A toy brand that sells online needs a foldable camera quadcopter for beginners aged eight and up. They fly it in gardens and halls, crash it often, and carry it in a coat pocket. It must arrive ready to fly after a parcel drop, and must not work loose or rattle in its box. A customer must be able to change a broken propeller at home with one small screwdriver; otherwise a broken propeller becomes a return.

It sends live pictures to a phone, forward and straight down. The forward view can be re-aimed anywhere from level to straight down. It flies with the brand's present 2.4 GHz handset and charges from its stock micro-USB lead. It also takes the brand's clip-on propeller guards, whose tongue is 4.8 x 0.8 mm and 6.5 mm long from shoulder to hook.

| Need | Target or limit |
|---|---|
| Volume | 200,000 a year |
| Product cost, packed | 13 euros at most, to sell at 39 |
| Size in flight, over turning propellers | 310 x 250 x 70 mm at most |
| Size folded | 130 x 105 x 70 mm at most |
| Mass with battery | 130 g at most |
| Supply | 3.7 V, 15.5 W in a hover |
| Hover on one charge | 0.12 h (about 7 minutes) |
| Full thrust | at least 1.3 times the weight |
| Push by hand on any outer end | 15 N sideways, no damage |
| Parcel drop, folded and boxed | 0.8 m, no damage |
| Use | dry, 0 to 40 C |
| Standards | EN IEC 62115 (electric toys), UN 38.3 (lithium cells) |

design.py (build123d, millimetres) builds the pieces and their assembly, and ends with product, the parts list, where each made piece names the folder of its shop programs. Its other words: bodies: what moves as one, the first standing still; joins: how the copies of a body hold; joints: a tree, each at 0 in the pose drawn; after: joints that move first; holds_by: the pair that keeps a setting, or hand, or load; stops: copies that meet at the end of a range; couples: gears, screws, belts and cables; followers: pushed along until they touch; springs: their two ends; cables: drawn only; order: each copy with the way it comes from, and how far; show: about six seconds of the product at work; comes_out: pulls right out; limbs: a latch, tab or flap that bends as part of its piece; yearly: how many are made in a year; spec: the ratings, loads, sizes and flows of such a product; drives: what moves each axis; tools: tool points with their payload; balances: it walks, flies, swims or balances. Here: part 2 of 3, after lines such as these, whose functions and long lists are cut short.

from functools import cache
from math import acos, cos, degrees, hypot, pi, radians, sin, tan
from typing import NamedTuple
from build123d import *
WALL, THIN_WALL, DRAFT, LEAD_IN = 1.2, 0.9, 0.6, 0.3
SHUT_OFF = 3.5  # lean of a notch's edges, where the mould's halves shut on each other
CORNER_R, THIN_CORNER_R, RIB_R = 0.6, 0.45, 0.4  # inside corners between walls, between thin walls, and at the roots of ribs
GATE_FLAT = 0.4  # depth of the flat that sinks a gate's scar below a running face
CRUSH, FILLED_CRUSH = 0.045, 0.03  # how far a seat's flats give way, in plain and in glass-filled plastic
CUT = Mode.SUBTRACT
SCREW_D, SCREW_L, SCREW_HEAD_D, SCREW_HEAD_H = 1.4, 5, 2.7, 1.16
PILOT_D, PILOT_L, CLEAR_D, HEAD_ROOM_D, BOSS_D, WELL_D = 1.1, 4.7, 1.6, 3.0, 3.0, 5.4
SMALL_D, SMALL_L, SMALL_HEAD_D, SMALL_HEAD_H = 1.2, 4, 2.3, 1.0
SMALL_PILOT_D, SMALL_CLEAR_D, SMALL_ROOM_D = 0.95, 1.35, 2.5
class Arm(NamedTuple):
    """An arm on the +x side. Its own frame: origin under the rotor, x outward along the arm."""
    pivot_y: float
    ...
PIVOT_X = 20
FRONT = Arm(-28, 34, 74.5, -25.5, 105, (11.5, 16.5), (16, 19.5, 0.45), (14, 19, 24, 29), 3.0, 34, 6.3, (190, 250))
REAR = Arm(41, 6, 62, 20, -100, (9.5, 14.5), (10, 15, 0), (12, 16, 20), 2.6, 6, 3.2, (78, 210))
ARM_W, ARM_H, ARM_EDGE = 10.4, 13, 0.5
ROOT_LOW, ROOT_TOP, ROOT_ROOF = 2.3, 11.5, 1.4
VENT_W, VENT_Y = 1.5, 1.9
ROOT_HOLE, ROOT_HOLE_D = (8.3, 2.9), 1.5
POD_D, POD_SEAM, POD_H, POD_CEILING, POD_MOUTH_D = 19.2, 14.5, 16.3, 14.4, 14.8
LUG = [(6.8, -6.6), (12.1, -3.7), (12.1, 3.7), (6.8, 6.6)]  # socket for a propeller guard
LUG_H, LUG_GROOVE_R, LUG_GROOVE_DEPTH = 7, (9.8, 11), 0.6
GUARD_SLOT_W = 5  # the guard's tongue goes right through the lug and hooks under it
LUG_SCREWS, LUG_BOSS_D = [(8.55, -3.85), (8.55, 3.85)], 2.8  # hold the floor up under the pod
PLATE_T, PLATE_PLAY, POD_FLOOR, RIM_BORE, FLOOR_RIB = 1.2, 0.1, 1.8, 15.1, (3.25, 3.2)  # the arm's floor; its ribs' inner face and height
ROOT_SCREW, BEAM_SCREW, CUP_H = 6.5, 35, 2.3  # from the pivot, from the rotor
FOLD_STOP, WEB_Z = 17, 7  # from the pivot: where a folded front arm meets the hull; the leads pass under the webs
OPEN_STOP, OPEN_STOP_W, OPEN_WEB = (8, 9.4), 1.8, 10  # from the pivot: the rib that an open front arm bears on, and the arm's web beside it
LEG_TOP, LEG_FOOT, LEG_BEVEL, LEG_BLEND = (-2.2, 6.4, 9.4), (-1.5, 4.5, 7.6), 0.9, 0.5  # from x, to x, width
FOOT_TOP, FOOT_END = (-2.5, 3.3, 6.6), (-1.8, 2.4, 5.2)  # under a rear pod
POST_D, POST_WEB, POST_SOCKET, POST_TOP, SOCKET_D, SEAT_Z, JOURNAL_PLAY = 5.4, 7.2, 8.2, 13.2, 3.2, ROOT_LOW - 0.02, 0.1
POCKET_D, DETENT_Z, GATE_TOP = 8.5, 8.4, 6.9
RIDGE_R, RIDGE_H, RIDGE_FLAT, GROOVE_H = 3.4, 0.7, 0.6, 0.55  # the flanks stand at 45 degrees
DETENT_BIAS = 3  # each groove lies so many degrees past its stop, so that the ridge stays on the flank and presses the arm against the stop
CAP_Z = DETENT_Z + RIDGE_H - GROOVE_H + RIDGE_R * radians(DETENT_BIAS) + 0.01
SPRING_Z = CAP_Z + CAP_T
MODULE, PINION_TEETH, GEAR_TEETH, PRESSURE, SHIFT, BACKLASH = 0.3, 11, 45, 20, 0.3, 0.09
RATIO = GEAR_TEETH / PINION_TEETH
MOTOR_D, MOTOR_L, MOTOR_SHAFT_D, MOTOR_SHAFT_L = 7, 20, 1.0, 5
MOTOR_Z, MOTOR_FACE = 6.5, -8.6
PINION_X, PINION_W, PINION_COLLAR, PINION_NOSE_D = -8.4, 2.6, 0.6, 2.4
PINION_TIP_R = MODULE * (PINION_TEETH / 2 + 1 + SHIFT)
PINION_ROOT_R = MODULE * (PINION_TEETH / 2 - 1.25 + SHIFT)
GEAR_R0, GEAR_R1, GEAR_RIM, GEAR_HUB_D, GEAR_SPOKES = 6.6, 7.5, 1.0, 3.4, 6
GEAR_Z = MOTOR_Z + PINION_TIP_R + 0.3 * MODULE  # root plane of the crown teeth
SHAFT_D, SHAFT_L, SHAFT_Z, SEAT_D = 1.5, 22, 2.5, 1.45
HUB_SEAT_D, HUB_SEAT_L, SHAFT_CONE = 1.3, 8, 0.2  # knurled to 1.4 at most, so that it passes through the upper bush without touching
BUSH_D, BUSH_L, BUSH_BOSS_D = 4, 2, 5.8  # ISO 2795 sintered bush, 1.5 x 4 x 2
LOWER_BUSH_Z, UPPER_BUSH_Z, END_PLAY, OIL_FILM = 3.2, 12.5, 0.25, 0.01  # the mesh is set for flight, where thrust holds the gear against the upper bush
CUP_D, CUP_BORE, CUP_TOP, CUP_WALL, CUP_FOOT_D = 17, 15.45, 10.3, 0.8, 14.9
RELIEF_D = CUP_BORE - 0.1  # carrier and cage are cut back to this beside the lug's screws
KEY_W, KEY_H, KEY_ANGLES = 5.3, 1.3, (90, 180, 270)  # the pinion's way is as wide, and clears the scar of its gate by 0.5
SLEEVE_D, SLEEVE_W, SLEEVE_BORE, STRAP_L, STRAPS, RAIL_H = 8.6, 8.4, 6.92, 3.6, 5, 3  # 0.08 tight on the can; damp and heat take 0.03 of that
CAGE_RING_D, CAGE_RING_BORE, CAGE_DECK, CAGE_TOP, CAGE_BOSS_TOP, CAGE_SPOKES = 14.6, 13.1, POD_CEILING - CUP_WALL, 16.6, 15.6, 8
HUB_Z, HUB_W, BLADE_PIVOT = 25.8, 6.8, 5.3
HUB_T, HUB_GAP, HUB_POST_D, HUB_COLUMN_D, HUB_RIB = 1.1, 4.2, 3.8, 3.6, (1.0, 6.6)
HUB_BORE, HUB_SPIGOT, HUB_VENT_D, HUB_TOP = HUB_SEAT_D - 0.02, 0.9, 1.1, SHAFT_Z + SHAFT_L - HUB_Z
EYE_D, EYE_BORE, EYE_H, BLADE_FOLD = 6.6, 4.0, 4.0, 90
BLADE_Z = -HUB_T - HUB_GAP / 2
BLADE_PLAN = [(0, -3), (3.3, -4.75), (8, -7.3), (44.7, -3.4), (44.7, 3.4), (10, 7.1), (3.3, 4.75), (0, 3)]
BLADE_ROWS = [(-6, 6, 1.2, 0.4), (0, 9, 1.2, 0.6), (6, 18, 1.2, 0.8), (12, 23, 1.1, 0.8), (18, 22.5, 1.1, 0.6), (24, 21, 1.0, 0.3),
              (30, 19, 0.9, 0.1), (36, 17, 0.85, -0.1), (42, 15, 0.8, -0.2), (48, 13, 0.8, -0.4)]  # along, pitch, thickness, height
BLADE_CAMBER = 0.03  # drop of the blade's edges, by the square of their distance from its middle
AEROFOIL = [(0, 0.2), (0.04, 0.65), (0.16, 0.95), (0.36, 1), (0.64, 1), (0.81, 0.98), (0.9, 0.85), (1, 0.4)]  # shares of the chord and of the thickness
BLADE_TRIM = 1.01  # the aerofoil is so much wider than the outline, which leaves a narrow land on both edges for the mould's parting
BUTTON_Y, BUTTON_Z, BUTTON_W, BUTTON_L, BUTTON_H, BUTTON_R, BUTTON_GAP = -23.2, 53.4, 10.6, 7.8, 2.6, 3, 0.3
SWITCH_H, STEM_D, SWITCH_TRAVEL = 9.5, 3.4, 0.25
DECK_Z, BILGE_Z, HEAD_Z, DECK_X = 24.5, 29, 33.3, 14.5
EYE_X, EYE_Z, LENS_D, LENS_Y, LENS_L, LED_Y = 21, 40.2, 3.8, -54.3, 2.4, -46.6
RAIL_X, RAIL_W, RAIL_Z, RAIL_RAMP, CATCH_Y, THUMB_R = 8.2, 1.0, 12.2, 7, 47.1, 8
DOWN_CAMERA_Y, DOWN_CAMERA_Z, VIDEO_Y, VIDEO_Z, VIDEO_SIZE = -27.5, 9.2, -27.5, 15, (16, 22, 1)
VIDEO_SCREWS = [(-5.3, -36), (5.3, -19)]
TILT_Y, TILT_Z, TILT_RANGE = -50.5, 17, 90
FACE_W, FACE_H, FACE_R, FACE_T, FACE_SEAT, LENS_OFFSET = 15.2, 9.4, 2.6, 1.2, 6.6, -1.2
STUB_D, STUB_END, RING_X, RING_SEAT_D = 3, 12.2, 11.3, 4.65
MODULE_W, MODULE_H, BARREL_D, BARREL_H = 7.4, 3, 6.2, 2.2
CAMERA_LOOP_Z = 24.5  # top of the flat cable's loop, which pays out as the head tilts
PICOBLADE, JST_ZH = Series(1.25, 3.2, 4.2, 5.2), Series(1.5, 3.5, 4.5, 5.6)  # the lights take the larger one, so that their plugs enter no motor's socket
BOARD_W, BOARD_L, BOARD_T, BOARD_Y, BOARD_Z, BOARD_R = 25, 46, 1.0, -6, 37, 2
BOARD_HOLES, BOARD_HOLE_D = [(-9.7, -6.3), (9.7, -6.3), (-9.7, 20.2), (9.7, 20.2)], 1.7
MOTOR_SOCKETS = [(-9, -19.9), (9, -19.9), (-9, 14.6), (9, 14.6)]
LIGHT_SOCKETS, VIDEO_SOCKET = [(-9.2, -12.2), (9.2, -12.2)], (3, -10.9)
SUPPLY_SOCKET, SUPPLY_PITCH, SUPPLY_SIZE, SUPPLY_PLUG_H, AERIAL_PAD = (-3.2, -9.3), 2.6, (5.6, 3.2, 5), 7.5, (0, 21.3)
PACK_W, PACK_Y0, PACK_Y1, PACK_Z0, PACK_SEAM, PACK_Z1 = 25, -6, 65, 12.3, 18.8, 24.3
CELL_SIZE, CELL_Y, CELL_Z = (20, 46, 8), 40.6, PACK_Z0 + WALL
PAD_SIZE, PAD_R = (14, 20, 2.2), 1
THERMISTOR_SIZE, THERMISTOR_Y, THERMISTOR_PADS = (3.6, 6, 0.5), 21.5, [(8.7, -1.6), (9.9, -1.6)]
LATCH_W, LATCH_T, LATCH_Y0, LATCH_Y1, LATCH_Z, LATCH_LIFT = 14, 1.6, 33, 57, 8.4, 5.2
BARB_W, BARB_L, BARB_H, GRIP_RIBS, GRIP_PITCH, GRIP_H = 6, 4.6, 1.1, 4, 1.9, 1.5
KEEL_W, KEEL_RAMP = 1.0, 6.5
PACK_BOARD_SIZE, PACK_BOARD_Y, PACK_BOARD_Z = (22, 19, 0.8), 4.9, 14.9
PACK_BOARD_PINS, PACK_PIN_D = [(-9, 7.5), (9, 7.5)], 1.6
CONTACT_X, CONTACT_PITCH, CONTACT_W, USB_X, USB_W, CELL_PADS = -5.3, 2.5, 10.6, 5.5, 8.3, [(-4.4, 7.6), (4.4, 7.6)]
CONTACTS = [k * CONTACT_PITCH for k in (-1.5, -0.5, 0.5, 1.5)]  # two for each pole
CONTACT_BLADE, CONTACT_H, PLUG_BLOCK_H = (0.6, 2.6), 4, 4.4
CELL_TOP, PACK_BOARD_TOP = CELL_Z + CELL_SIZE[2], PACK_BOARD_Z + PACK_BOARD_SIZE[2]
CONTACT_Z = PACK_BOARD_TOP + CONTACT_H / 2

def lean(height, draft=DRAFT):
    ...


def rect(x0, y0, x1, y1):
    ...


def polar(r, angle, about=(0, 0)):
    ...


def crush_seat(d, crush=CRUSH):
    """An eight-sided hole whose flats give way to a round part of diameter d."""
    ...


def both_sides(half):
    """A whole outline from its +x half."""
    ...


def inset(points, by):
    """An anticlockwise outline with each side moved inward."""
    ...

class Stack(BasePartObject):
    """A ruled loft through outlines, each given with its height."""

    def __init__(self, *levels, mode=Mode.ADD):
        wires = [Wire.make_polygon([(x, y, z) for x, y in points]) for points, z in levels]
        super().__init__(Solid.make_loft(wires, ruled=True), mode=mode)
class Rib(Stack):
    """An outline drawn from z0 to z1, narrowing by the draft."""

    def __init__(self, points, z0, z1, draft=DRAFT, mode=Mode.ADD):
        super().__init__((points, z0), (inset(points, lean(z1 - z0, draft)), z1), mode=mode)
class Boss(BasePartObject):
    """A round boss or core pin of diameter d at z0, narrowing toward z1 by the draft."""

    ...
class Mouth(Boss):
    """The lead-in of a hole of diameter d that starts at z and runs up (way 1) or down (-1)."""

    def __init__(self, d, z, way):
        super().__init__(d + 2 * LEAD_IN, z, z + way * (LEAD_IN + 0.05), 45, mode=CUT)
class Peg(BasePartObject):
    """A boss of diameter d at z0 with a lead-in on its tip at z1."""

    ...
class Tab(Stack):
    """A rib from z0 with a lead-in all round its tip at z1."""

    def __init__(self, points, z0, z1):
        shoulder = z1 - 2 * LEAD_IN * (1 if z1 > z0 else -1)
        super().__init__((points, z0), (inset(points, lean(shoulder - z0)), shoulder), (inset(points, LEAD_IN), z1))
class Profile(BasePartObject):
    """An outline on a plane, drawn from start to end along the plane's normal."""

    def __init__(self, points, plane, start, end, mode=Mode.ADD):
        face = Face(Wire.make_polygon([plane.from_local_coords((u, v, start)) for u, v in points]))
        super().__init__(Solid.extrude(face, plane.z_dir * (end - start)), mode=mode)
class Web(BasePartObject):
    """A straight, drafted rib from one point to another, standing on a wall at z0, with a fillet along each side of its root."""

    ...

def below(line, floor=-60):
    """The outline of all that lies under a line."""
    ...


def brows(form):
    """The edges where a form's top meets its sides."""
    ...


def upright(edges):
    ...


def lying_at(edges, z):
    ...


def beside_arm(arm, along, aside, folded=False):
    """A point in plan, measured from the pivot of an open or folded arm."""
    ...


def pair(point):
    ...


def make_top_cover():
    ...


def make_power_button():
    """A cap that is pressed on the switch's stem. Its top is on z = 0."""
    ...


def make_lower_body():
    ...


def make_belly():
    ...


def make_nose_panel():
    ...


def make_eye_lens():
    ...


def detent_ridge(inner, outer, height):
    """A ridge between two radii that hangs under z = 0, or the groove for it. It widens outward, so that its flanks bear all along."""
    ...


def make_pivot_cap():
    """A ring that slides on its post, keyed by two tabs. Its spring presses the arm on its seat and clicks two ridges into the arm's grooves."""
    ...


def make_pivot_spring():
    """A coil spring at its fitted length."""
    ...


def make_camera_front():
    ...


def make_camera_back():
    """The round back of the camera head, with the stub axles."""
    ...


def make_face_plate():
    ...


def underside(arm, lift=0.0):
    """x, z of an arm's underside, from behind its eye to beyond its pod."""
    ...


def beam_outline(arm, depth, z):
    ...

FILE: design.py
@cache
def arm_form(arm, depth=0.0):
    """The skin of an arm's beam and pod, or the room so far inside it."""
    share, low = depth / THIN_WALL, -1
    top, root = ARM_H - depth, ROOT_TOP - share * ROOT_ROOF
    start, end, skew = arm.top_ramp
    shift = share * 0.6 - arm.length
    step = [(-arm.length - 20, root), (start + shift, root), (end + shift, top), (end + shift, top + 3), (-arm.length - 20, top + 3)]
    with BuildPart() as form:
        extrude(beam_outline(arm, depth - lean(low), low), amount=top - low, taper=DRAFT)
        if not depth:
            fillet(form.edges().group_by(Axis.Z)[-1], ARM_EDGE)
        extrude(Face(Wire.make_polygon([(x - 8 * skew, -8, z) for x, z in step])), amount=16 * hypot(1, skew), dir=(skew, 1, 0), mode=CUT)
        if depth == THIN_WALL:
            fillet(brows(form), THIN_CORNER_R)
        r = POD_D / 2 - depth
        wall = [(0, low), (r + lean(low), low), (r - lean(POD_SEAM), POD_SEAM)]
        roof = [(r - 0.32, POD_SEAM), (r - 0.35, POD_H - 0.9), (r - 1.5, POD_H), (0, POD_H)]
        ceiling = POD_H - share * (POD_H - POD_CEILING)
        with BuildSketch(Plane.XZ):
            Polygon(*([*wall[:2], (r - lean(ceiling), ceiling), (0, ceiling)] if depth else wall + roof), align=None)
        revolve(axis=Axis.Z)
    return form.part


def lead_gate(arm):
    """The notch in the eye that the motor leads leave by."""
    first, last = arm.gate
    pivot = (-arm.length, 0)
    with BuildPart() as notch:
        Rib([polar(2, (first + last) / 2, pivot), *[polar(8, first + (last - first) * k / 3, pivot) for k in range(4)]], GATE_TOP, ROOT_LOW - 1, -SHUT_OFF)
    return notch.part


def arm_screws(arm):
    """Where the lower shell is screwed on, with the height of its underside there."""
    return [(ROOT_SCREW - arm.length, 0, ROOT_LOW), (-BEAM_SCREW, 0, 0)]


def under_lug(play=0.0):
    """In plan, the part of the pod's rim that belongs to the floor."""
    x, y = LUG[0]
    return rect(x - play, y - play, 30, play - y)


def lug_slot():
    """The groove along the pod on top of the lug, and the slot in its middle for a guard's tongue."""
    inner, outer = LUG_GROOVE_R
    with BuildPart() as slot:
        Rib(inset(LUG, 0.6), LUG_H - LUG_GROOVE_DEPTH, LUG_H, 0)
        Rib(rect(0, -GUARD_SLOT_W / 2, 15, GUARD_SLOT_W / 2), -1, LUG_H, -DRAFT)
        Boss(2 * outer, -1, LUG_H, -DRAFT, mode=Mode.INTERSECT)
        Boss(2 * inner, -1, LUG_H, 0.5, mode=CUT)
    return slot.part


def lug_relief(floor):
    """The room that the bosses of the lug's screws take inside the pod; it also clocks the drive."""
    y = LUG_SCREWS[1][1] + LUG_BOSS_D / 2 + 0.2
    with BuildPart() as relief:
        Rib(rect(4, -y, 12, y), floor, CAGE_TOP, -DRAFT)
        Boss(RELIEF_D, floor, CAGE_TOP, mode=CUT)
    return relief.part


@cache
def upper_arm_shell(arm):
    with BuildPart() as webs:  # they carry the stops' force across the beam
        if arm is FRONT:
            with Locations((FOLD_STOP - arm.length, 0)):
                Rib(rect(-0.55, -ARM_W, 0.55, ARM_W), PLATE_T + 0.3, ARM_H, -DRAFT)
                Rib(rect(-2, -2 * ARM_W, 2, -1.8), 0, WEB_Z, mode=CUT)
            Rib(rect(4 - arm.length, -ARM_W, 13 - arm.length, -3.8), ROOT_LOW + PLATE_T + 0.2, ARM_H, -DRAFT)  # a thicker wall at the open arm's stop
            with Locations((OPEN_WEB - arm.length, 0)):
                Rib(rect(-0.75, -ARM_W, 0.75, ARM_W), WEB_Z, ARM_H, -DRAFT)
        with Locations(*[(x, y) for x, y, _ in arm_screws(arm)]):
            Rib(rect(-0.55, -ARM_W, 0.55, ARM_W), WEB_Z, ARM_H, -DRAFT)
        with Locations((-arm.length, 0)):  # round the detent's pocket
            Boss(ARM_W, DETENT_Z - ROOT_ROOF, ROOT_TOP, -DRAFT)
        with Locations(*LUG_SCREWS):
            Boss(LUG_BOSS_D, 0, POD_H, -DRAFT)
        add(arm_form(arm, THIN_WALL / 2), mode=Mode.INTERSECT)
    with BuildPart() as shell:
        add(arm_form(arm))
        Rib(LUG, 0, LUG_H)
        add(arm_form(arm, THIN_WALL), mode=CUT)
        add(webs.part)
        Profile(below(underside(arm)), Plane.XZ, -20, 20, mode=CUT)
        Rib(under_lug(PLATE_PLAY), POD_FLOOR, -1, -SHUT_OFF, mode=CUT)
        with Locations(*LUG_SCREWS):
            Boss(SMALL_PILOT_D, 0, SMALL_HEAD_H + SMALL_L + 0.6, 0, mode=CUT)
        add(lug_slot(), mode=CUT)
        Boss(POD_MOUTH_D, POD_CEILING, POD_H + 1, 0, mode=CUT)
        with PolarLocations(POD_D / 2 - 0.1, 2, -45, 180):  # nicks across the pod's seam
            Rib(rect(-0.32, -0.3, 1, 0.3), POD_SEAM - 1.3, POD_H, 0, mode=CUT)
        with BuildSketch(Plane.XY.offset(ARM_H - 2)):
            with Locations(*[(-x, 0) for x in arm.vents]), GridLocations(0, 2 * VENT_Y, 1, 2):
                RectangleRounded(arm.vent_length, VENT_W, 0.4)
        extrude(amount=3, mode=CUT)
        for x, y, z in arm_screws(arm):
            with Locations((x, y)):
                Boss(BOSS_D, z + CUP_H, (ROOT_TOP if z else ARM_H) - 0.5, -DRAFT)
                Boss(PILOT_D, z + CUP_H, z + CUP_H + PILOT_L, 0, mode=CUT)
        add(lead_gate(arm), mode=CUT)
        with Locations((-arm.length, 0)):  # the upper journal, and the pocket with its grooves for the open and the folded arm
            roof, bias = DETENT_Z - ROOT_ROOF, DETENT_BIAS if arm.fold > 0 else -DETENT_BIAS
            bore = POST_D - 2 * lean(roof - SEAT_Z, 0.5) + JOURNAL_PLAY
            Boss(POCKET_D, DETENT_Z, ROOT_TOP + 1, -DRAFT, mode=CUT)
            Boss(bore, roof, ROOT_TOP, 0, mode=CUT)
            Mouth(bore, roof, 1)
            for angle in (arm.angle - bias, arm.angle + arm.fold + bias):
                with Locations((0, 0, DETENT_Z)), PolarLocations(0, 2, -angle):
                    add(detent_ridge(2.3, POCKET_D / 2 - 0.2, GROOVE_H), mode=CUT)
            if arm is FRONT:
                with Locations(ROOT_HOLE):
                    Boss(ROOT_HOLE_D, ROOT_TOP - 1.5, ROOT_TOP + 1, 0, mode=CUT)
    return shell.part


def mirrored(part):
    with BuildPart() as other:
        mirror(part, about=Plane.XZ)
    return other.part


def make_front_arm_a():
    return upper_arm_shell(FRONT)


def make_front_arm_b():
    return mirrored(upper_arm_shell(FRONT))


def make_rear_arm_a():
    return upper_arm_shell(REAR)


def make_rear_arm_b():
    return mirrored(upper_arm_shell(REAR))


def leg_form(arm, depth=0.0):
    """The leg under a pod, or the core so far inside it."""
    top, foot = (LEG_TOP, LEG_FOOT) if arm is FRONT else (FOOT_TOP, FOOT_END)

    def section(x0, x1, width):
        x0, x1, y, bevel = x0 + depth, x1 - depth, width / 2 - depth, LEG_BEVEL - depth * 0.55
        return [(x0 + bevel, -y), (x1 - bevel, -y), (x1, bevel - y), (x1, y - bevel), (x1 - bevel, y), (x0 + bevel, y), (x0, y - bevel), (x0, bevel - y)]

    with BuildPart() as leg:
        Stack((section(*top), 0.5 + 1.5 * depth), (section(*foot), depth - arm.leg))
        if not depth:
            chamfer(leg.edges().group_by(Axis.Z)[0], 0.4)
    return leg.part


@cache
def lower_arm_shell(arm):
    edge, (rib_y, rib_top) = THIN_WALL + PLATE_PLAY + 0.03, FLOOR_RIB
    with BuildPart() as cup:  # it plugs into the pod, whose wall then takes a side push on the leg
        Peg(POD_D - 2 * THIN_WALL - JOURNAL_PLAY, 0, arm.rim)
        Boss(RIM_BORE, POD_FLOOR, arm.rim + 1, -DRAFT, mode=CUT)
        Rib(rect(0, -5.5, 12, 5.5), POD_FLOOR, arm.rim + 1, -DRAFT, mode=CUT)
        Rib(rect(-12, -rib_y, 0, rib_y), POD_FLOOR, arm.rim + 1, -DRAFT, mode=CUT)
        Rib(rect(-12, -ARM_W / 2 + 0.8, 0, ARM_W / 2 - 0.8), rib_top, arm.rim + 1, -DRAFT, mode=CUT)
    with BuildPart() as lug:
        Boss(POD_D, 0, POD_FLOOR, 0)
        Rib(under_lug(), 0, POD_FLOOR, 0, mode=Mode.INTERSECT)
        Rib(LUG, 0, POD_FLOOR, 0)
    with BuildPart() as shell:
        extrude(beam_outline(arm, edge, 0), amount=5)
        Profile([*underside(arm), *reversed(underside(arm, PLATE_T))], Plane.XZ, -20, 20, mode=Mode.INTERSECT)
        add([cup.part, lug.part])
        if arm is FRONT:  # ribs from the cup to the beam's screw
            for side in (-1, 1):
                Rib(rect(-BEAM_SCREW - 3, side * rib_y, -RIM_BORE / 2 + 0.5, side * (ARM_W / 2 - edge)), PLATE_T, rib_top - 0.1)
        add(leg_form(arm))
        fillet(shell.faces().filter_by(Plane.XY).filter_by_position(Axis.Z, -0.01, 0.01)[0].inner_wires()[0].edges(), LEG_BLEND)
        add(leg_form(arm, WALL), mode=CUT)
        with Locations(*arm_screws(arm)):
            Boss(WELL_D, 0.5, CUP_H)
            Boss(HEAD_ROOM_D, -1, CUP_H - 1, 0, mode=CUT)
            Boss(CLEAR_D, 0, CUP_H + 1, 0, mode=CUT)
        with Locations(*LUG_SCREWS):
            Boss(SMALL_ROOM_D, -1, SMALL_HEAD_H, 0, mode=CUT)
            Boss(SMALL_CLEAR_D, 0, 5, 0, mode=CUT)
        add(lug_slot(), mode=CUT)
        with Locations((-arm.length, 0)):
            Boss(POST_D + JOURNAL_PLAY, 0, 5, 0, mode=CUT)
            Mouth(POST_D + JOURNAL_PLAY, ROOT_LOW, 1)
        back = MOTOR_FACE - MOTOR_L - 0.25
        Rib(rect(back - 1.4, -2, back, 2), 0.5, MOTOR_Z - 2, 0.5)  # keeps the motor in its sleeve
    return shell.part


def make_front_arm_floor():
    return lower_arm_shell(FRONT)


def make_rear_arm_floor():
    return lower_arm_shell(REAR)


# ---------------------------------------------------------------- drive

def straps():
    """x0, x1 and side (1 above, -1 below) of the half rings that make up the motor's sleeve."""
    return [(MOTOR_FACE - STRAP_L * (k + 1), MOTOR_FACE - STRAP_L * k, (-1) ** (k + 1)) for k in range(STRAPS)]


def strap_span(x0, x1, side, start, end=6):
    """x, z of a half ring's length, between two distances from the axis toward its open side. Its ends lean, but not at the motor's face."""
    spread = lambda h: h * lean(1, SHUT_OFF)
    return [(x0 - spread(start), MOTOR_Z - side * start), *[(x1 + spread(h) * (x1 < MOTOR_FACE), MOTOR_Z - side * h) for h in (start, end)], (x0 - spread(end), MOTOR_Z - side * end)]


def pinion_way():
    with BuildPart() as way:
        floor = MOTOR_Z - KEY_W / 2
        half = KEY_W / 2 - lean(CUP_TOP - KEY_H / 2 - floor)  # its top is the notch for one of the cage's keys
        Rib(rect(MOTOR_FACE - 1, -half, -6, half), floor, CUP_TOP + 1, -DRAFT)
    return way.part


@cache
def make_motor_carrier():
    floor, end = POD_FLOOR + CUP_WALL, MOTOR_FACE - STRAP_L * STRAPS
    with BuildPart() as sleeve:
        with BuildSketch(Plane.YZ.offset(end)), Locations((0, MOTOR_Z)):
            Circle(SLEEVE_D / 2)
            Rectangle(SLEEVE_W, RAIL_H)
            Rectangle(SLEEVE_W, 2 * SLEEVE_D, mode=Mode.INTERSECT)
        extrude(amount=-end - 5)
        with BuildSketch(Plane.YZ.offset(MOTOR_FACE)), Locations((0, MOTOR_Z)):
            Circle(SLEEVE_BORE / 2)
        extrude(amount=-MOTOR_L, mode=CUT)
        for x0, x1, side in straps():  # half rings above and below in turn need no slide in the mould
            Profile(strap_span(x0, x1, side, 0), Plane.XZ, -SLEEVE_BORE / 2, SLEEVE_BORE / 2, mode=CUT)
            Profile(strap_span(x0, x1, side, RAIL_H / 2), Plane.XZ, -5, 5, mode=CUT)
        Profile(strap_span(end - 1, end, 1, 0), Plane.XZ, -5, 5, mode=CUT)
    with BuildPart() as carrier:
        Boss(CUP_FOOT_D, MOTOR_Z, POD_FLOOR)
        Boss(CUP_D, MOTOR_Z, CUP_TOP)
        add(lug_relief(MOTOR_Z), mode=CUT)
        add(sleeve.part)
        Rib(rect(MOTOR_FACE, -3.15, -6, 3.15), MOTOR_Z, POD_FLOOR)
        Boss(CUP_FOOT_D - 2 * CUP_WALL - 0.1, floor, CUP_TOP, -DRAFT, mode=CUT)
        Boss(CUP_BORE, MOTOR_Z + CUP_WALL, CUP_TOP + 1, -0.5, mode=CUT)
        add(pinion_way(), mode=CUT)
        with PolarLocations(CUP_D / 2, 2, KEY_ANGLES[0]):
            Rib(rect(-2, -KEY_W / 2, 2, KEY_W / 2), CUP_TOP - KEY_H - 0.1, CUP_TOP + 1, 0, mode=CUT)
        Boss(BUSH_BOSS_D, floor, LOWER_BUSH_Z + BUSH_L)
        with Locations((0, 0, LOWER_BUSH_Z + BUSH_L)):
            Rib(crush_seat(BUSH_D, FILLED_CRUSH), 0, -BUSH_L, 0, mode=CUT)
            Boss(BUSH_D + 0.4, 0, -0.3, 40, mode=CUT)
        Boss(2.8, 0, LOWER_BUSH_Z + 1, 0, mode=CUT)
    return carrier.part


@cache
def make_gear_cage():
    r, bore, deck = CUP_D / 2 - 0.04, CUP_BORE / 2 + 0.08, CAGE_DECK
    with BuildPart() as cage:
        with BuildSketch(Plane.XZ):
            Polygon((bore, CUP_TOP), (r, CUP_TOP), (r - 0.04, POD_CEILING), (CAGE_RING_D / 2, POD_CEILING), (CAGE_RING_D / 2 - 0.03, CAGE_TOP),
                    (CAGE_RING_BORE / 2, CAGE_TOP), (CAGE_RING_BORE / 2 - 0.03, deck), (bore - 0.04, deck), align=None)
        revolve(axis=Axis.Z)
        add(lug_relief(CUP_TOP), mode=CUT)
        with BuildPart():  # three keys, tight in their notches, centre the cage on the carrier
            with PolarLocations(r, len(KEY_ANGLES), KEY_ANGLES[0], 270):
                Tab(rect(-2, -KEY_W / 2 - 0.04, 1, KEY_W / 2 + 0.04), CUP_TOP, CUP_TOP - KEY_H)
            Boss(2 * r, 0, CUP_TOP, 0, mode=Mode.INTERSECT)
            Boss(2 * bore, 0, CUP_TOP, 0, mode=CUT)
        Boss(BUSH_BOSS_D, deck, CAGE_BOSS_TOP)
        Boss(BUSH_BOSS_D, deck, UPPER_BUSH_Z)
        with PolarLocations(0, CAGE_SPOKES, 180 / CAGE_SPOKES):
            Rib(rect(2.5, -0.35, CAGE_RING_BORE / 2 + 0.2, 0.35), deck, CAGE_BOSS_TOP - 0.2, 0)
        with Locations((0, 0, UPPER_BUSH_Z)):  # the ram stops on the boss, so that the bush lies flush whatever its length
            Rib(crush_seat(BUSH_D), 0, BUSH_L + 0.1, 0, mode=CUT)
            Boss(BUSH_D + 0.4, 0, 0.3, 40, mode=CUT)
        Boss(2.2, UPPER_BUSH_Z, CAGE_TOP, 0, mode=CUT)
    return cage.part


def half_tooth(r):
    """Half the angle, in radians, that a tooth of the pinion takes at radius r."""
    base = MODULE * PINION_TEETH / 2 * cos(radians(PRESSURE))
    involute = lambda a: tan(a) - a
    return (pi / 2 + 2 * SHIFT * tan(radians(PRESSURE))) / PINION_TEETH + involute(radians(PRESSURE)) - involute(acos(min(base / r, 1)))


@cache
def make_pinion():
    base = MODULE * PINION_TEETH / 2 * cos(radians(PRESSURE))
    radii, length = [base, (2 * base + PINION_TIP_R) / 3, PINION_TIP_R], MOTOR_FACE + MOTOR_SHAFT_L - PINION_X
    with BuildPart() as pinion:
        with BuildSketch(Plane.XY.offset(PINION_COLLAR)):
            with BuildLine():
                for k in range(PINION_TEETH):
                    flank = lambda r, side: polar(r, 180 + 360 * k / PINION_TEETH + side * degrees(half_tooth(r)))
                    next_root = polar(PINION_ROOT_R, 180 + 360 * (k + 1) / PINION_TEETH - degrees(half_tooth(base)))
                    for side in (-1, 1):
                        Line(flank(PINION_ROOT_R, side), flank(base, side))
                        ThreePointArc(*[flank(r, side) for r in radii])
                    Line(flank(PINION_TIP_R, -1), flank(PINION_TIP_R, 1))
                    Line(flank(PINION_ROOT_R, 1), next_root)
            make_face()
        extrude(amount=PINION_W)
        Boss(2 * PINION_TIP_R + 0.04, 0, PINION_COLLAR, 0)
        Boss(PINION_NOSE_D, PINION_COLLAR, length)  # pressed on until it is flush with the shaft's end
        Boss(MOTOR_SHAFT_D - 0.02, 0, length, 0, mode=CUT)  # on the motor's knurl
        Boss(MOTOR_SHAFT_D + 0.3, 0, 0.25, 40, mode=CUT)
    return pinion.part


def crown_tooth(r):
    """The section of a crown tooth at radius r: the rack that the pinion rolls on there."""
    rolling, base = r / RATIO, MODULE * PINION_TEETH / 2 * cos(radians(PRESSURE))
    slope = tan(acos(base / rolling))
    half = (2 * pi * r / GEAR_TEETH - 2 * rolling * half_tooth(rolling) - BACKLASH) / 2
    root, tip = GEAR_Z - MOTOR_Z + 0.05, PINION_ROOT_R + 0.4 * MODULE
    corners = [(side * (half + slope * (h - rolling)), h + MOTOR_Z - GEAR_Z) for side, h in ((-1, root), (-1, tip), (1, tip), (1, root))]
    return Wire.make_polygon([(r, y, z) for y, z in corners])

@cache
def make_crown_gear():
    low, high = LOWER_BUSH_Z + BUSH_L + END_PLAY - GEAR_Z, UPPER_BUSH_Z - OIL_FILM - GEAR_Z
    with BuildPart() as gear:
        with BuildSketch():
            Circle(GEAR_R1 + 0.05)
            Circle(GEAR_R0 - 0.2, mode=CUT)
            with PolarLocations(GEAR_R0 / 2, GEAR_SPOKES):
                Rectangle(GEAR_R0, 1.2)
        extrude(amount=GEAR_RIM)
        with PolarLocations(0, GEAR_TEETH):
            add(Solid.make_loft([crown_tooth(GEAR_R0), crown_tooth(GEAR_R1)], ruled=True))
        Boss(GEAR_HUB_D, 0, low)
        Boss(GEAR_HUB_D, 0, high)
        Boss(SEAT_D, low, high, 0, mode=CUT)
        Boss(SHAFT_D + 0.4, high, high - 0.3, 40, mode=CUT)
    return gear.part


def shaft_profile():
    """r, z of the rotor shaft: the journals, a cone, and the thinner seat of the hub."""
    r, seat, step = SHAFT_D / 2, HUB_SEAT_D / 2, SHAFT_L - HUB_SEAT_L
    return [(0, 0), (r - 0.2, 0), (r, 0.2), (r, step - SHAFT_CONE), (seat, step), (seat, SHAFT_L - LEAD_IN), (seat - 0.2, SHAFT_L), (0, SHAFT_L)]


@cache
def make_rotor_shaft():
    with BuildPart() as shaft:
        with BuildSketch(Plane.XZ):
            Polygon(*shaft_profile(), align=None)
        revolve(axis=Axis.Z)
    return shaft.part


# ---------------------------------------------------------------- propellers

@cache
def make_hub():
    """The lower half, which stays on the shaft. It is pressed on until it is flush with the shaft's end."""
    deck, foot = -HUB_T - HUB_GAP, HUB_TOP - HUB_SEAT_L
    with BuildPart() as hub:
        with BuildSketch(Plane.XY.offset(deck)):
            SlotCenterToCenter(2 * BLADE_PIVOT, HUB_W + 0.4)
        extrude(amount=-HUB_T)
        for end in (HUB_TOP, foot):
            Boss(HUB_COLUMN_D, deck, end, 0.5)
        Rib(rect(-HUB_RIB[0] / 2 - 0.03, -HUB_RIB[1] / 2, HUB_RIB[0] / 2 + 0.03, HUB_RIB[1] / 2), deck, HUB_TOP, 0.5)  # stops the folding blades
        with Locations(*pair((BLADE_PIVOT, 0))):
            Peg(HUB_POST_D, deck, -HUB_T - HUB_SPIGOT, 0.5)
            Boss(SMALL_PILOT_D, deck - HUB_T, 0, 0, mode=CUT)
        Boss(HUB_BORE, foot, 0, 0, mode=CUT)
        Mouth(HUB_BORE, foot, 1)
    return hub.part


@cache
def make_hub_plate():
    """The upper half, which two screws hold from above. Its spigots enter the blades' eyes and bottom on the posts."""
    with BuildPart() as plate:
        with BuildSketch():
            SlotCenterToCenter(2 * BLADE_PIVOT, HUB_W)
            Circle(HUB_VENT_D / 2, mode=CUT)
        extrude(amount=-HUB_T)
        chamfer(plate.faces().sort_by(Axis.Z)[-1].outer_wire().edges(), 0.25)
        with Locations(*pair((BLADE_PIVOT, 0))):
            Peg(HUB_POST_D, -HUB_T, -HUB_T - HUB_SPIGOT)
            Boss(SMALL_ROOM_D, 0, -HUB_T, 0, mode=CUT)
            Boss(SMALL_CLEAR_D, 0, -HUB_GAP, 0, mode=CUT)
    return plate.part


def blade_point(row, y, share=0.0):
    """A point on the pitched, cambered middle line of a blade's section, or a share of its thickness above it."""
    x, pitch, thickness, z = row
    return x, y, z + y * tan(radians(pitch)) - BLADE_CAMBER * y * y + share * thickness


def blade_sheet():
    """The twisted aerofoil that a blade is cut from, with its round nose toward +y."""
    sections, stations = [], [along ** 0.5 for along, _ in AEROFOIL]
    for row in BLADE_ROWS:
        tail, nose = ((y0 + (y1 - y0) * (row[0] - x0) / (x1 - x0)) * BLADE_TRIM for (x0, y0), (x1, y1) in (BLADE_PLAN[2:4], BLADE_PLAN[4:6]))
        top, under = ([blade_point(row, nose + along * (tail - nose), side * share / 2) for along, share in AEROFOIL] for side in (1, -1))
        sections.append(Wire([Edge.make_spline(top, parameters=stations), Edge.make_line(top[-1], under[-1]),
                              Edge.make_spline(under, parameters=stations), Edge.make_line(under[0], top[0])]))
    return Solid.make_loft(sections)


@cache
def make_blade_ccw():
    with BuildPart() as blade:
        with BuildSketch() as plan:
            Polygon(*BLADE_PLAN, align=None)
            for corner, radius in ((2, 4), (3, 1.6), (4, 1.6), (5, 14)):
                fillet(plan.vertices().sort_by_distance(BLADE_PLAN[corner])[0], radius)
        extrude(amount=8, both=True)
        add(blade_sheet(), mode=Mode.INTERSECT)
        Cylinder(EYE_D / 2, EYE_H, rotation=(0, 0, 180))
        split(bisect_by=Plane.YZ.offset(GATE_FLAT - EYE_D / 2))
        Cylinder(EYE_BORE / 2, EYE_H + 2, mode=CUT)
        for way in (-1, 1):
            Mouth(EYE_BORE, -way * EYE_H / 2, way)
    return blade.part


def make_blade_cw():
    return mirrored(make_blade_ccw())


# ---------------------------------------------------------------- boards and battery

@cache
def make_flight_board():
    with BuildPart() as board:
        with BuildSketch():
            RectangleRounded(BOARD_W, BOARD_L, BOARD_R)
            with Locations(*BOARD_HOLES):
                Circle(BOARD_HOLE_D / 2, mode=CUT)
        extrude(amount=BOARD_T)
    return board.part


@cache
def make_battery_board():
    with BuildPart() as board:
        with BuildSketch():
            RectangleRounded(*PACK_BOARD_SIZE[:2], 1)
            with Locations(*PACK_BOARD_PINS):
                Circle(PACK_PIN_D / 2 + 0.05, mode=CUT)
        extrude(amount=PACK_BOARD_SIZE[2])
    return board.part


def pack_half(z, depth=0.0):
    """Half of the battery case, from its seam to z, or the room so far inside it."""
    sink = depth if z < PACK_SEAM else -depth
    with BuildPart() as half:
        for level, narrower in ((PACK_SEAM, 0), (z + sink, lean(z - PACK_SEAM))):
            with BuildSketch(Plane.XY.offset(level)), Locations((0, (PACK_Y0 + PACK_Y1) / 2)):
                gap = depth + narrower
                RectangleRounded(PACK_W - 2 * gap, PACK_Y1 - PACK_Y0 - 2 * gap, max(1.8 - gap, CORNER_R + 0.2))
        loft(ruled=True)
        rim = lying_at(half.edges(), z + sink)
        if not depth:
            chamfer(rim, 0.4)
        elif depth == WALL:
            fillet(rim, CORNER_R)
    return half.part


def pack_ports():
    """The notches for the power socket and for the micro-USB B socket that charges the pack once it is out of the drone. They are widest at the seam."""
    sill = PACK_BOARD_Z + 0.4
    contact, usb = (rect(x - width / 2, PACK_Y0 - 1, x + width / 2, PACK_Y0 + 1.5) for x, width in ((CONTACT_X, CONTACT_W), (USB_X, USB_W)))
    with BuildPart() as ports:
        for outline in (contact, usb):
            Rib(outline, sill, PACK_SEAM, -SHUT_OFF)
        Rib(inset(contact, -lean(PACK_SEAM - sill, SHUT_OFF)), PACK_SEAM, PACK_BOARD_TOP + CONTACT_H + 0.1, SHUT_OFF)
    return ports.part


def latch_gap(end=PACK_Y1 + 1):
    """The room between the latch and the floor above it. It widens toward the tail, where a slide leaves it."""
    root, top, draft = LATCH_Y0 - CORNER_R, LATCH_Z + LATCH_T, lean(end - LATCH_Y0, 0.5)
    with BuildPart() as gap:
        Profile([(root, top), (end, top - draft), (end, PACK_Z0 + draft), (root, PACK_Z0)], Plane.YZ, -LATCH_W / 2 - RIB_R - 0.1, LATCH_W / 2 + RIB_R + 0.1)
        fillet(gap.edges().group_by(Axis.Y)[0].filter_by(Axis.X), CORNER_R)
    return gap.part


@cache
def make_battery_tray():
    floor, inner = PACK_Z0 + WALL, PACK_W / 2 - WALL
    with BuildPart() as tray:
        add(pack_half(PACK_Z0))
        add(pack_half(PACK_Z0, WALL), mode=CUT)
        add(pack_ports(), mode=CUT)
        for side in (-1, 1):
            for y in (CELL_Y - 14, CELL_Y + 14):  # ribs that centre the cell and locate the lid
                Rib(rect(side * (CELL_SIZE[0] / 2 + 0.15), y - 0.55, side * (inner + 0.3), y + 0.55), floor - 0.3, PACK_SEAM)
                Rib(rect(side * (CELL_SIZE[0] / 2 + 0.3), y - 0.45, side * (inner - 0.05), y + 0.45), PACK_SEAM, PACK_SEAM + 1.5, 0)
        Rib(rect(-8, CELL_Y - CELL_SIZE[1] / 2 - 1.2, 8, CELL_Y - CELL_SIZE[1] / 2 - 0.2), floor - 0.3, CELL_Z + 1.2, 0)
        Rib(rect(-0.3, PACK_Y0 + 0.5, 0.7, PACK_Y0 + 3), floor - 0.3, PACK_BOARD_Z, 0)
        with Locations((0, PACK_BOARD_Y)), Locations(*PACK_BOARD_PINS):
            Boss(BOSS_D, floor - 0.3, PACK_BOARD_Z, 0)
            Boss(PACK_PIN_D, PACK_BOARD_Z, PACK_BOARD_Z + 2, 0)
        # Two keels stiffen the latch's root, and keep a pack that is upside down from entering the bay
        half, face = LATCH_W / 2, CATCH_Y - 0.1
        with BuildPart():
            Web((0, PACK_Y0 + 0.8), (0, LATCH_Y1 - 0.1), LATCH_W, PACK_Z0, LATCH_Z)
            with BuildPart(mode=CUT) as channel:
                Rib(rect(KEEL_W - half, PACK_Y0, half - KEEL_W, LATCH_Y0 - CORNER_R - WALL), PACK_Z0, LATCH_Z - 1, -DRAFT)
                fillet(lying_at(channel.edges(), PACK_Z0) + upright(channel.edges()), RIB_R)
            Profile([(PACK_Y0 + 0.8, PACK_Z0), (PACK_Y0 + 0.8, LATCH_Z), (PACK_Y0 + 0.8 + KEEL_RAMP, LATCH_Z)], Plane.YZ, -20, 20, mode=CUT)
        add(latch_gap(), mode=CUT)
        Profile([(face - BARB_L, LATCH_Z), (face - 0.6, LATCH_Z - BARB_H), (face, LATCH_Z - BARB_H), (face, LATCH_Z)], Plane.YZ, -BARB_W / 2, BARB_W / 2)
        with BuildSketch(Plane.XY.offset(LATCH_Z)), Locations((0, LATCH_Y1)):  # the thumb's grip, which lies in the belly's notch
            with Locations(*[(0, -0.7 - k * GRIP_PITCH) for k in range(GRIP_RIBS)]):
                Rectangle(LATCH_W - 0.6, 0.9)
            Circle(THUMB_R - 0.5, mode=Mode.INTERSECT)
        extrude(amount=-GRIP_H)
    return tray.part


@cache
def make_battery_lid():
    ceiling = PACK_Z1 - WALL
    with BuildPart() as lid:
        add(pack_half(PACK_Z1))
        add(pack_half(PACK_Z1, WALL), mode=CUT)
        add(pack_ports(), mode=CUT)
        for x, y in PACK_BOARD_PINS:  # fins that hold the board down beside its pins
            with Locations((x, PACK_BOARD_Y + y - 2.2)):
                Rib(rect(-1.7, -0.6, 1.7, 0.6), PACK_BOARD_TOP, PACK_SEAM, -DRAFT)
                Rib(rect(-x * 0.2, -0.65, x * 0.3, 0.65), PACK_SEAM, ceiling + 0.3, -DRAFT)
    return lid.part


@cache
def make_cell_pad():
    with BuildPart() as pad:
        with BuildSketch():
            RectangleRounded(*PAD_SIZE[:2], PAD_R)
        extrude(amount=PAD_SIZE[2])
    return pad.part


# ---------------------------------------------------------------- bought parts

@cache
def make_screw(d=SCREW_D, length=SCREW_L, head_d=SCREW_HEAD_D, head_h=SCREW_HEAD_H):
    r, head = d / 2, head_d / 2
    with BuildPart() as screw:
        with BuildSketch(Plane.XZ):
            Polygon((0, -length), (0.1 * d, -length), (r, 0.8 * d - length), (r, 0), (head, 0), (head, 0.58 * head_h), (0.68 * head, head_h), (0, head_h), align=None)
        revolve(axis=Axis.Z)
        with BuildSketch(Plane.XY.offset(head_h)):
            Rectangle(1.1 * d, d / 4)
            Rectangle(d / 4, 1.1 * d)
        extrude(amount=-head_h / 2, mode=CUT)
    return screw.part


def make_motor_can():
    """A coreless 720 motor, its face on z = 0."""
    with BuildPart() as can:
        Boss(MOTOR_D, 0, -MOTOR_L, 0)
        chamfer(can.edges().filter_by(GeomType.CIRCLE), 0.3)
        Boss(MOTOR_SHAFT_D + 0.04, 0, 2 - MOTOR_L, 0, mode=CUT)
    return can.part


def make_motor_shaft():
    with BuildPart() as shaft:
        Boss(MOTOR_SHAFT_D, 2.05 - MOTOR_L, MOTOR_SHAFT_L, 0)  # its end is knurled
    return shaft.part


def make_bush():
    with BuildPart() as bush:
        Boss(BUSH_D, 0, BUSH_L, 0)
        chamfer(bush.edges().filter_by(GeomType.CIRCLE), 0.2)
        Boss(SHAFT_D + 0.04, 0, BUSH_L, 0, mode=CUT)
    return bush.part


def make_friction_ring():
    with BuildPart() as ring:
        Torus(STUB_D / 2 + 0.5, 0.5)
    return ring.part


def make_camera_module():
    """The front of its square holder is on z = 0."""
    with BuildPart() as module:
        Box(MODULE_W, MODULE_W, MODULE_H, align=(Align.CENTER, Align.CENTER, Align.MAX))
        Boss(BARREL_D, 0, BARREL_H - 0.2, 0)
        Boss(BARREL_D - 1.2, BARREL_H - 0.2, BARREL_H - 0.6, 72, mode=CUT)
        Boss(1.8, BARREL_H - 0.6, BARREL_H - 0.35, 50)
    return module.part


def make_video_module():
    with BuildPart() as module:
        Box(*VIDEO_SIZE, align=(Align.CENTER, Align.CENTER, Align.MIN))
        with Locations(*[(x, y - VIDEO_Y) for x, y in VIDEO_SCREWS]):
            Boss(BOARD_HOLE_D, 0, 2, 0, mode=CUT)
        for outline, height in ((rect(-7, -2, 2, 6), 1.6), (rect(-3, -10.5, 5, -7.5), 1.2), (rect(3.5, -5, 6.5, 3), 1.2), (rect(-3, 7.5, 2, 10.5), 2.4)):
            Rib(outline, VIDEO_SIZE[2], VIDEO_SIZE[2] + height, 0)  # shield, two flat-cable sockets, the lead's socket
    return module.part


def make_cell():
    with BuildPart() as cell:
        Box(*CELL_SIZE, align=(Align.CENTER, Align.CENTER, Align.MIN))
        fillet(cell.edges().filter_by(Axis.Y), 1.5)
    return cell.part


def make_thermistor():
    with BuildPart() as thermistor:
        Box(*THERMISTOR_SIZE, align=(Align.CENTER, Align.CENTER, Align.MIN))
    return thermistor.part


def make_led():
    """A 3 mm lamp, its flange on z = 0, its leads clipped."""
    with BuildPart() as led:
        Boss(3.8, 0, 1, 0)
        Boss(3, 1, 5.16, 0)
        fillet(led.edges().group_by(Axis.Z)[-1], 1.4)
        with Locations(*pair((1.27, 0))):
            Box(0.5, 0.5, 2, align=(Align.CENTER, Align.CENTER, Align.MAX))
    return led.part


def make_switch():
    with BuildPart() as switch:
        Box(6, 6, 3.5, align=(Align.CENTER, Align.CENTER, Align.MIN))
        Boss(3.5, 0.5, 4, 0, mode=CUT)
    return switch.part


def make_switch_stem():
    with BuildPart() as stem:
        Boss(STEM_D, 0.8, SWITCH_H, 0)
    return stem.part


def make_socket(pins, series=PICOBLADE):
    """An upright header with its key slot."""
    width, y = 3 + series.pitch * (pins - 1), series.depth / 2 - 0.5
    with BuildPart() as socket:
        Box(width, series.depth, series.height, align=(Align.CENTER, Align.CENTER, Align.MIN))
        Rib(rect(0.5 - width / 2, -y, width / 2 - 0.5, y), 1, 5, 0, mode=CUT)
        Rib(rect(-0.5, 1, 0.5, 2), 2, 5, 0, mode=CUT)
    return socket.part


def make_plug(pins, series=PICOBLADE):
    width, y = 2 + series.pitch * (pins - 1), series.depth / 2 - 0.5
    with BuildPart() as plug:
        Rib(rect(-width / 2, -y, width / 2, y), 1, series.height, 0)
        Rib(rect(-width / 2 - 0.5, -y, width / 2 + 0.5, y + 0.5), series.height, series.top, 0)
        Rib(rect(-0.52, 1, 0.52, y + 0.5), 2.2, series.height, 0)  # its key grips in the header's slot
    return plug.part


def make_supply_socket():
    """An upright two-pole socket. Two bevelled corners key its plug."""
    width, depth, height = SUPPLY_SIZE
    with BuildPart() as socket:
        Box(width, depth, height, align=(Align.CENTER, Align.CENTER, Align.MIN))
        Rib(supply_key(), 1, height, 0, mode=CUT)
    return socket.part


def supply_key(grip=0.0):
    x, y = SUPPLY_SIZE[0] / 2 - 0.5 + grip, SUPPLY_SIZE[1] / 2 - 0.5
    return both_sides([(x, -y), (x, y - 0.8), (x - 0.8, y)])


def make_supply_plug():
    width, depth, height = SUPPLY_SIZE
    with BuildPart() as plug:
        Rib(supply_key(0.02), 1, height, 0)
        Rib(rect(-width / 2, -depth / 2, width / 2, depth / 2), height, SUPPLY_PLUG_H, 0)
    return plug.part


def make_battery_plug():
    """Four flat blades at 2.5 pitch in a flanged block, pointing to +y, with solder tails behind."""
    thickness, height = CONTACT_BLADE
    with BuildPart() as plug:
        Box(CONTACT_W + 2.5, 1.2, PLUG_BLOCK_H)
        Box(CONTACT_W, 3.4, PLUG_BLOCK_H)
        with Locations(*[(x, 2.2) for x in CONTACTS]):
            Box(thickness, 10.4, height)
        chamfer(plug.edges().group_by(Axis.Y)[-1], 0.2)
    return plug.part


def make_battery_socket():
    """Its mouth is on y = 0, its underside on z = 0."""
    thickness, height = CONTACT_BLADE
    slot = rect(-thickness / 2 - 0.03, -height / 2 - 0.1, thickness / 2 + 0.03, height / 2 + 0.1)
    with BuildPart() as socket:
        Box(len(CONTACTS) * CONTACT_PITCH, 8.5, CONTACT_H, align=(Align.CENTER, Align.MIN, Align.MIN))
        with Locations(Plane.XZ), Locations(*[(x, CONTACT_H / 2) for x in CONTACTS]):
            Stack((inset(slot, -0.35), 0), (slot, -0.6), (slot, -6.5), mode=CUT)
    return socket.part


# ---------------------------------------------------------------- places

class Corner(NamedTuple):
    name: str  # left and right as the drone flies
    arm: Arm
    side: int
    spin: int  # 1 anticlockwise from above
    rotor_angle: float
    park: float  # how far the stowed blades lie off the arm's line

    def frame(self):
        x, y = beside_arm(self.arm, self.arm.length, 0)
        return Location((self.side * x, y, self.arm.base), (0, 0, self.heading()))

    def heading(self):
        return 90 - self.side * (90 - self.arm.angle)

    def point(self, x, y, z):
        return tuple((self.frame() * Pos(x, self.side * y, z)).position)

    def hub(self):
        return self.frame() * Location((0, 0, HUB_Z), (0, 0, self.rotor_angle - self.heading()))

    def blades(self):
        return [self.hub() * Rot(0, 0, turn) * Pos(BLADE_PIVOT, 0, BLADE_Z) for turn in (0, 180)]

    def motor(self, x):
        return self.frame() * Location(Plane((x, 0, MOTOR_Z), x_dir=(0, 0, -1), z_dir=(1, 0, 0)))

    def stowed(self):
        """The rotor's angle and the blades' folds that lay the propeller along its arm."""
        turn = (self.heading() + 90 + self.side * self.park - self.rotor_angle) % 360
        return {f"{self.name} rotor": turn, f"{self.name} blade 1": BLADE_FOLD, f"{self.name} blade 2": -BLADE_FOLD}


CORNERS = [Corner("front right", FRONT, -1, 1, 139, 8), Corner("front left", FRONT, 1, -1, 31, 8),
           Corner("rear right", REAR, -1, -1, 38, -14), Corner("rear left", REAR, 1, 1, 143, -14)]
UP, DOWN = (0, 0, 1), (0, 0, -1)
FLIP = Rot(180, 0, 0)
CAMERA = Location(Plane((0, TILT_Y, TILT_Z), x_dir=(1, 0, 0), z_dir=(0, -1, 0)))
MODULE_Z = FACE_SEAT - WALL
BOARD_TOP = Pos(0, BOARD_Y, BOARD_Z + BOARD_T)


def lead(d, finish, *corners):
    """A cable through corners (body, point), each rounded to a little over three diameters."""
    bodies, points = zip(*[(body, Vector(point)) for body, point in corners])
    ways = [(b - a).normalized() for a, b in zip(points, points[1:])]
    through = [(bodies[0], points[0], ways[0])]
    for body, point, before, after in zip(bodies[1:], points[1:], ways, ways[1:]):
        back = max(3.3 * d, 1.5) * tan(radians(before.get_angle(after)) / 2)
        through += [(body, point - before * back, before), (body, point + after * back, after)]
    through.append((bodies[-1], points[-1], ways[-1]))
    return {"d": d, "finish": finish, "through": [[body, [round(v, 3) for v in p], [round(v, 4) for v in way]] for body, p, way in through]}


def into_plug(socket, pin, height=3, series=PICOBLADE):
    """The last two corners of a wire that comes down into a plug on the flight board."""
    x, y, z = socket[0] + pin * series.pitch, socket[1] + BOARD_Y, BOARD_Z + BOARD_T + series.top
    return ("body", (x, y, z + height)), ("body", (x, y, z))


def motor_leads(corner, socket):
    arm, body, side = corner.arm, f"{corner.name} arm", corner.side
    colours = ("white", "black") if corner.spin > 0 else ("red", "blue")  # plus and minus; plus goes to pin 1, on the -x side of every socket
    for k, colour in zip((-0.5, 0.5), colours[::side]):
        z, y, back = 5.8 + 0.8 * k, 3.4 if arm is REAR else -3.4, MOTOR_FACE - MOTOR_L
        way = [(body, corner.point(*p)) for p in ((back, y * 0.7, z), (back - 1.5, y * 0.7, z), (back - 5, y, z))]
        if arm is FRONT:
            way += [(body, corner.point(-arm.length - 4.6, y, z)), ("body", (side * (9 + k), -32.5, arm.base + z)),
                    ("body", (side * (4.5 + k), -36 + k, 43)), ("body", (side * (6 + k), -32, 46.3))]
        else:
            rise = 46.7 + 0.8 * k
            way += [(body, corner.point(-arm.length - 0.4, y, z)), ("body", (side * 15, rise, arm.base + z)), ("body", (side * 15, rise, 28.2)),
                    ("body", (side * (5 + k), 43 + k, 30)), ("body", (side * (12 + k), 31, 35)), ("body", (side * (6.5 + k), 19, 45.5))]
        yield lead(0.6, f"{colour} plastic", *way, *into_plug(socket, side * k))


def light_leads(side, socket):
    for k, colour in zip((-0.5, 0.5), ("red", "black")[::side]):
        z = EYE_Z + 2.54 * k
        yield lead(0.6, f"{colour} plastic", ("body", (side * EYE_X, LED_Y + 3, z)), ("body", (side * EYE_X, -39, z)), ("body", (side * (12 + k), -38.5, 43 + k)),
                   ("body", (side * (12.3 + k), -26, 47.8)), *into_plug(socket, side * k, 3.6, JST_ZH))


def other_leads():
    # The supply leads are soldered to the battery plug on the bench, each across the two blades of its pole, and go round the board's edge to their plug
    x, y, top = SUPPLY_SOCKET[0], SUPPLY_SOCKET[1] + BOARD_Y, BOARD_Z + BOARD_T + SUPPLY_PLUG_H
    for k, colour in ((-0.5, "red"), (0.5, "black")):
        tail, pin, lane = CONTACT_X + k * CONTACT_PITCH, x + k * SUPPLY_PITCH, y - 1.3 - 1.3 * k
        way = [(tail, PACK_Y0 - 4.9, CONTACT_Z), (tail + 1.2, lane, CONTACT_Z), (tail + 1.2, lane, 32.5), (-14, lane, 32.5), (-14, lane, top + 4.2), (pin, y, top + 4.2), (pin, y, top)]
        yield lead(1.2, f"{colour} plastic", *[("body", point) for point in way])
    for (x, y), colour in zip(CELL_PADS, ("red", "black")):
        z, y = PACK_BOARD_TOP + 4.1, y + PACK_BOARD_Y
        yield lead(1.2, f"{colour} plastic", ("battery", (x, CELL_Y - CELL_SIZE[1] / 2, z)), ("battery", (x, y, z)), ("battery", (x, y, PACK_BOARD_TOP)))
    for k, (x, y) in zip((0.6, -0.6), THERMISTOR_PADS):
        y, z = y + PACK_BOARD_Y, CELL_TOP + THERMISTOR_SIZE[2] / 2
        way = [(-k, THERMISTOR_Y - THERMISTOR_SIZE[1] / 2, z), (-k, 14, z), (4 - k, 6.5 - k, z), (x, y, z - 2 - k), (x, y, PACK_BOARD_TOP)]
        yield lead(0.4, "black plastic", *[("battery", point) for point in way])
    for k, colour in ((-1, "red"), (0, "yellow"), (1, "black")):
        x, y, top = 0.3 + k, -15.4 + 0.7 * k, VIDEO_Z + VIDEO_SIZE[2] + 2.4
        yield lead(0.6, f"{colour} plastic", ("body", (x, VIDEO_Y + 9, top)), ("body", (x, VIDEO_Y + 9, top + 1.6)), ("body", (x + 2.5, y, DECK_Z - 1.5)), ("body", (x + 2.5, y, 32)),
                   ("body", (14.3, y, 33)), ("body", (14.3, y, 48.5)), *into_plug(VIDEO_SOCKET, k, 5.5))
    z = VIDEO_Z + VIDEO_SIZE[2] + 0.6  # the cameras' cables are flat, 0.2 thick and 5 wide
    yield lead(0.2, "#b5651d plastic", ("camera", (LENS_OFFSET, TILT_Y - MODULE_Z + MODULE_H, TILT_Z)), ("camera", (LENS_OFFSET, TILT_Y + 5.3, TILT_Z + 0.8)),
               ("body", (LENS_OFFSET, -42.8, CAMERA_LOOP_Z)), ("body", (0, -39.6, CAMERA_LOOP_Z)), ("body", (1, -39.8, z)), ("body", (1, VIDEO_Y - 10.5, z)))
    back = DOWN_CAMERA_Z + MODULE_H
    yield lead(0.2, "#b5651d plastic", ("body", (2, DOWN_CAMERA_Y, back)), ("body", (4, DOWN_CAMERA_Y, back + 0.4)), ("body", (10.5, DOWN_CAMERA_Y, back + 0.4)),
               ("body", (10.5, DOWN_CAMERA_Y, z)), ("body", (6.5, DOWN_CAMERA_Y, z)))
    x, y = AERIAL_PAD[0], AERIAL_PAD[1] + BOARD_Y  # the two aerials are a quarter wave long and end free
    yield lead(0.6, "grey plastic", ("body", (x, y, BOARD_Z + BOARD_T)), ("body", (x, y, 42)), ("body", (x, y + 27, 36)))
    yield lead(0.6, "grey plastic", ("body", (-7.5, -33, z - 0.6)), ("body", (-7.5, -33, 22.5)), ("body", (-7.5, -9, 22.5)))


if __name__ == "__main__":
    screw, small_screw, bush, module = make_screw(), make_screw(SMALL_D, SMALL_L, SMALL_HEAD_D, SMALL_HEAD_H), make_bush(), make_camera_module()
    can, motor_shaft, led, ring, socket, plug = make_motor_can(), make_motor_shaft(), make_led(), make_friction_ring(), make_socket(2), make_plug(2)
    light_socket, light_plug = make_socket(2, JST_ZH), make_plug(2, JST_ZH)
    front_right, front_left, rear_right, rear_left = CORNERS
    assembly = Compound(children=[
        Location() * make_lower_body(),  # Lower body-1
        Location() * make_top_cover(),  # Top cover-1
        Pos(0, BUTTON_Y, BUTTON_Z) * make_power_button(),  # Power button-1
        Location() * make_belly(),  # Belly-1
        Location() * make_nose_panel(),  # Nose panel-1
        *[Pos(x, LENS_Y + LENS_L, z) * Rot(90, 0, 0) * make_eye_lens() for x, z in pair((EYE_X, EYE_Z))],  # Eye lens
        *[Pos(x, LED_Y + 1, z) * Rot(90, 0, 90) * led for x, z in pair((EYE_X, EYE_Z))],  # Nose light
        *[Pos(c.side * PIVOT_X, c.arm.pivot_y, c.arm.base + CAP_Z) * make_pivot_cap() for c in CORNERS],  # Pivot cap
        *[Pos(c.side * PIVOT_X, c.arm.pivot_y, c.arm.base + SPRING_Z) * make_pivot_spring() for c in CORNERS],  # Pivot spring
        CAMERA * make_camera_front(),  # Camera front-1
        CAMERA * make_camera_back(),  # Camera back-1
        CAMERA * Pos(0, 0, FACE_SEAT) * make_face_plate(),  # Face plate-1
        CAMERA * Pos(LENS_OFFSET, 0, MODULE_Z) * module,  # Camera module-1
        Pos(0, DOWN_CAMERA_Y, DOWN_CAMERA_Z) * FLIP * module,  # Camera module-2
        *[CAMERA * Pos(side * RING_X, 0, 0) * Rot(0, 90, 0) * ring for side in (-1, 1)],  # Friction ring
        Pos(0, VIDEO_Y, VIDEO_Z) * make_video_module(),  # Video module-1
        front_left.frame() * make_front_arm_a(),  # Front arm A-1
        front_right.frame() * make_front_arm_b(),  # Front arm B-1
        rear_left.frame() * make_rear_arm_a(),  # Rear arm A-1
        rear_right.frame() * make_rear_arm_b(),  # Rear arm B-1
        *[c.frame() * make_front_arm_floor() for c in (front_right, front_left)],  # Front arm floor
        *[c.frame() * make_rear_arm_floor() for c in (rear_right, rear_left)],  # Rear arm floor
        *[c.frame() * make_motor_carrier() for c in CORNERS],  # Motor carrier
        *[c.frame() * make_gear_cage() for c in CORNERS],  # Gear cage
        *[c.frame() * Pos(0, 0, z) * bush for c in CORNERS for z in (LOWER_BUSH_Z, UPPER_BUSH_Z)],  # Bush
        *[c.motor(MOTOR_FACE) * can for c in CORNERS if c.spin < 0],  # Motor can
        *[c.motor(MOTOR_FACE) * motor_shaft for c in CORNERS if c.spin < 0],  # Motor rotor
        *[c.motor(MOTOR_FACE) * can for c in CORNERS if c.spin > 0],  # Motor can CCW
        *[c.motor(MOTOR_FACE) * motor_shaft for c in CORNERS if c.spin > 0],  # Motor rotor CCW
        *[c.motor(PINION_X) * make_pinion() for c in CORNERS],  # Pinion
        *[c.frame() * Pos(0, 0, GEAR_Z) * make_crown_gear() for c in CORNERS],  # Crown gear
        *[c.frame() * Pos(0, 0, SHAFT_Z) * make_rotor_shaft() for c in CORNERS],  # Rotor shaft
        *[c.hub() * make_hub() for c in CORNERS],  # Hub
        *[c.hub() * make_hub_plate() for c in CORNERS],  # Hub plate
        *[place * make_blade_ccw() for c in CORNERS if c.spin > 0 for place in c.blades()],  # Blade CCW
        *[place * make_blade_cw() for c in CORNERS if c.spin < 0 for place in c.blades()],  # Blade CW
        Pos(0, BOARD_Y, BOARD_Z) * make_flight_board(),  # Flight board-1
        Pos(0, BUTTON_Y, BOARD_Z + BOARD_T) * make_switch(),  # Power switch-1
        Pos(0, BUTTON_Y, BOARD_Z + BOARD_T) * make_switch_stem(),  # Switch stem-1
        *[BOARD_TOP * Pos(at) * socket for at in MOTOR_SOCKETS],  # Lead socket
        *[BOARD_TOP * Pos(at) * plug for at in MOTOR_SOCKETS],  # Lead plug
        *[BOARD_TOP * Pos(at) * light_socket for at in LIGHT_SOCKETS],  # Light socket
        *[BOARD_TOP * Pos(at) * light_plug for at in LIGHT_SOCKETS],  # Light plug
        BOARD_TOP * Pos(VIDEO_SOCKET) * make_socket(3),  # Video socket-1
        BOARD_TOP * Pos(VIDEO_SOCKET) * make_plug(3),  # Video plug-1
        BOARD_TOP * Pos(SUPPLY_SOCKET) * make_supply_socket(),  # Supply socket-1
        BOARD_TOP * Pos(SUPPLY_SOCKET) * make_supply_plug(),  # Supply plug-1
        Pos(CONTACT_X, PACK_Y0 - 1.9, CONTACT_Z) * make_battery_plug(),  # Battery plug-1
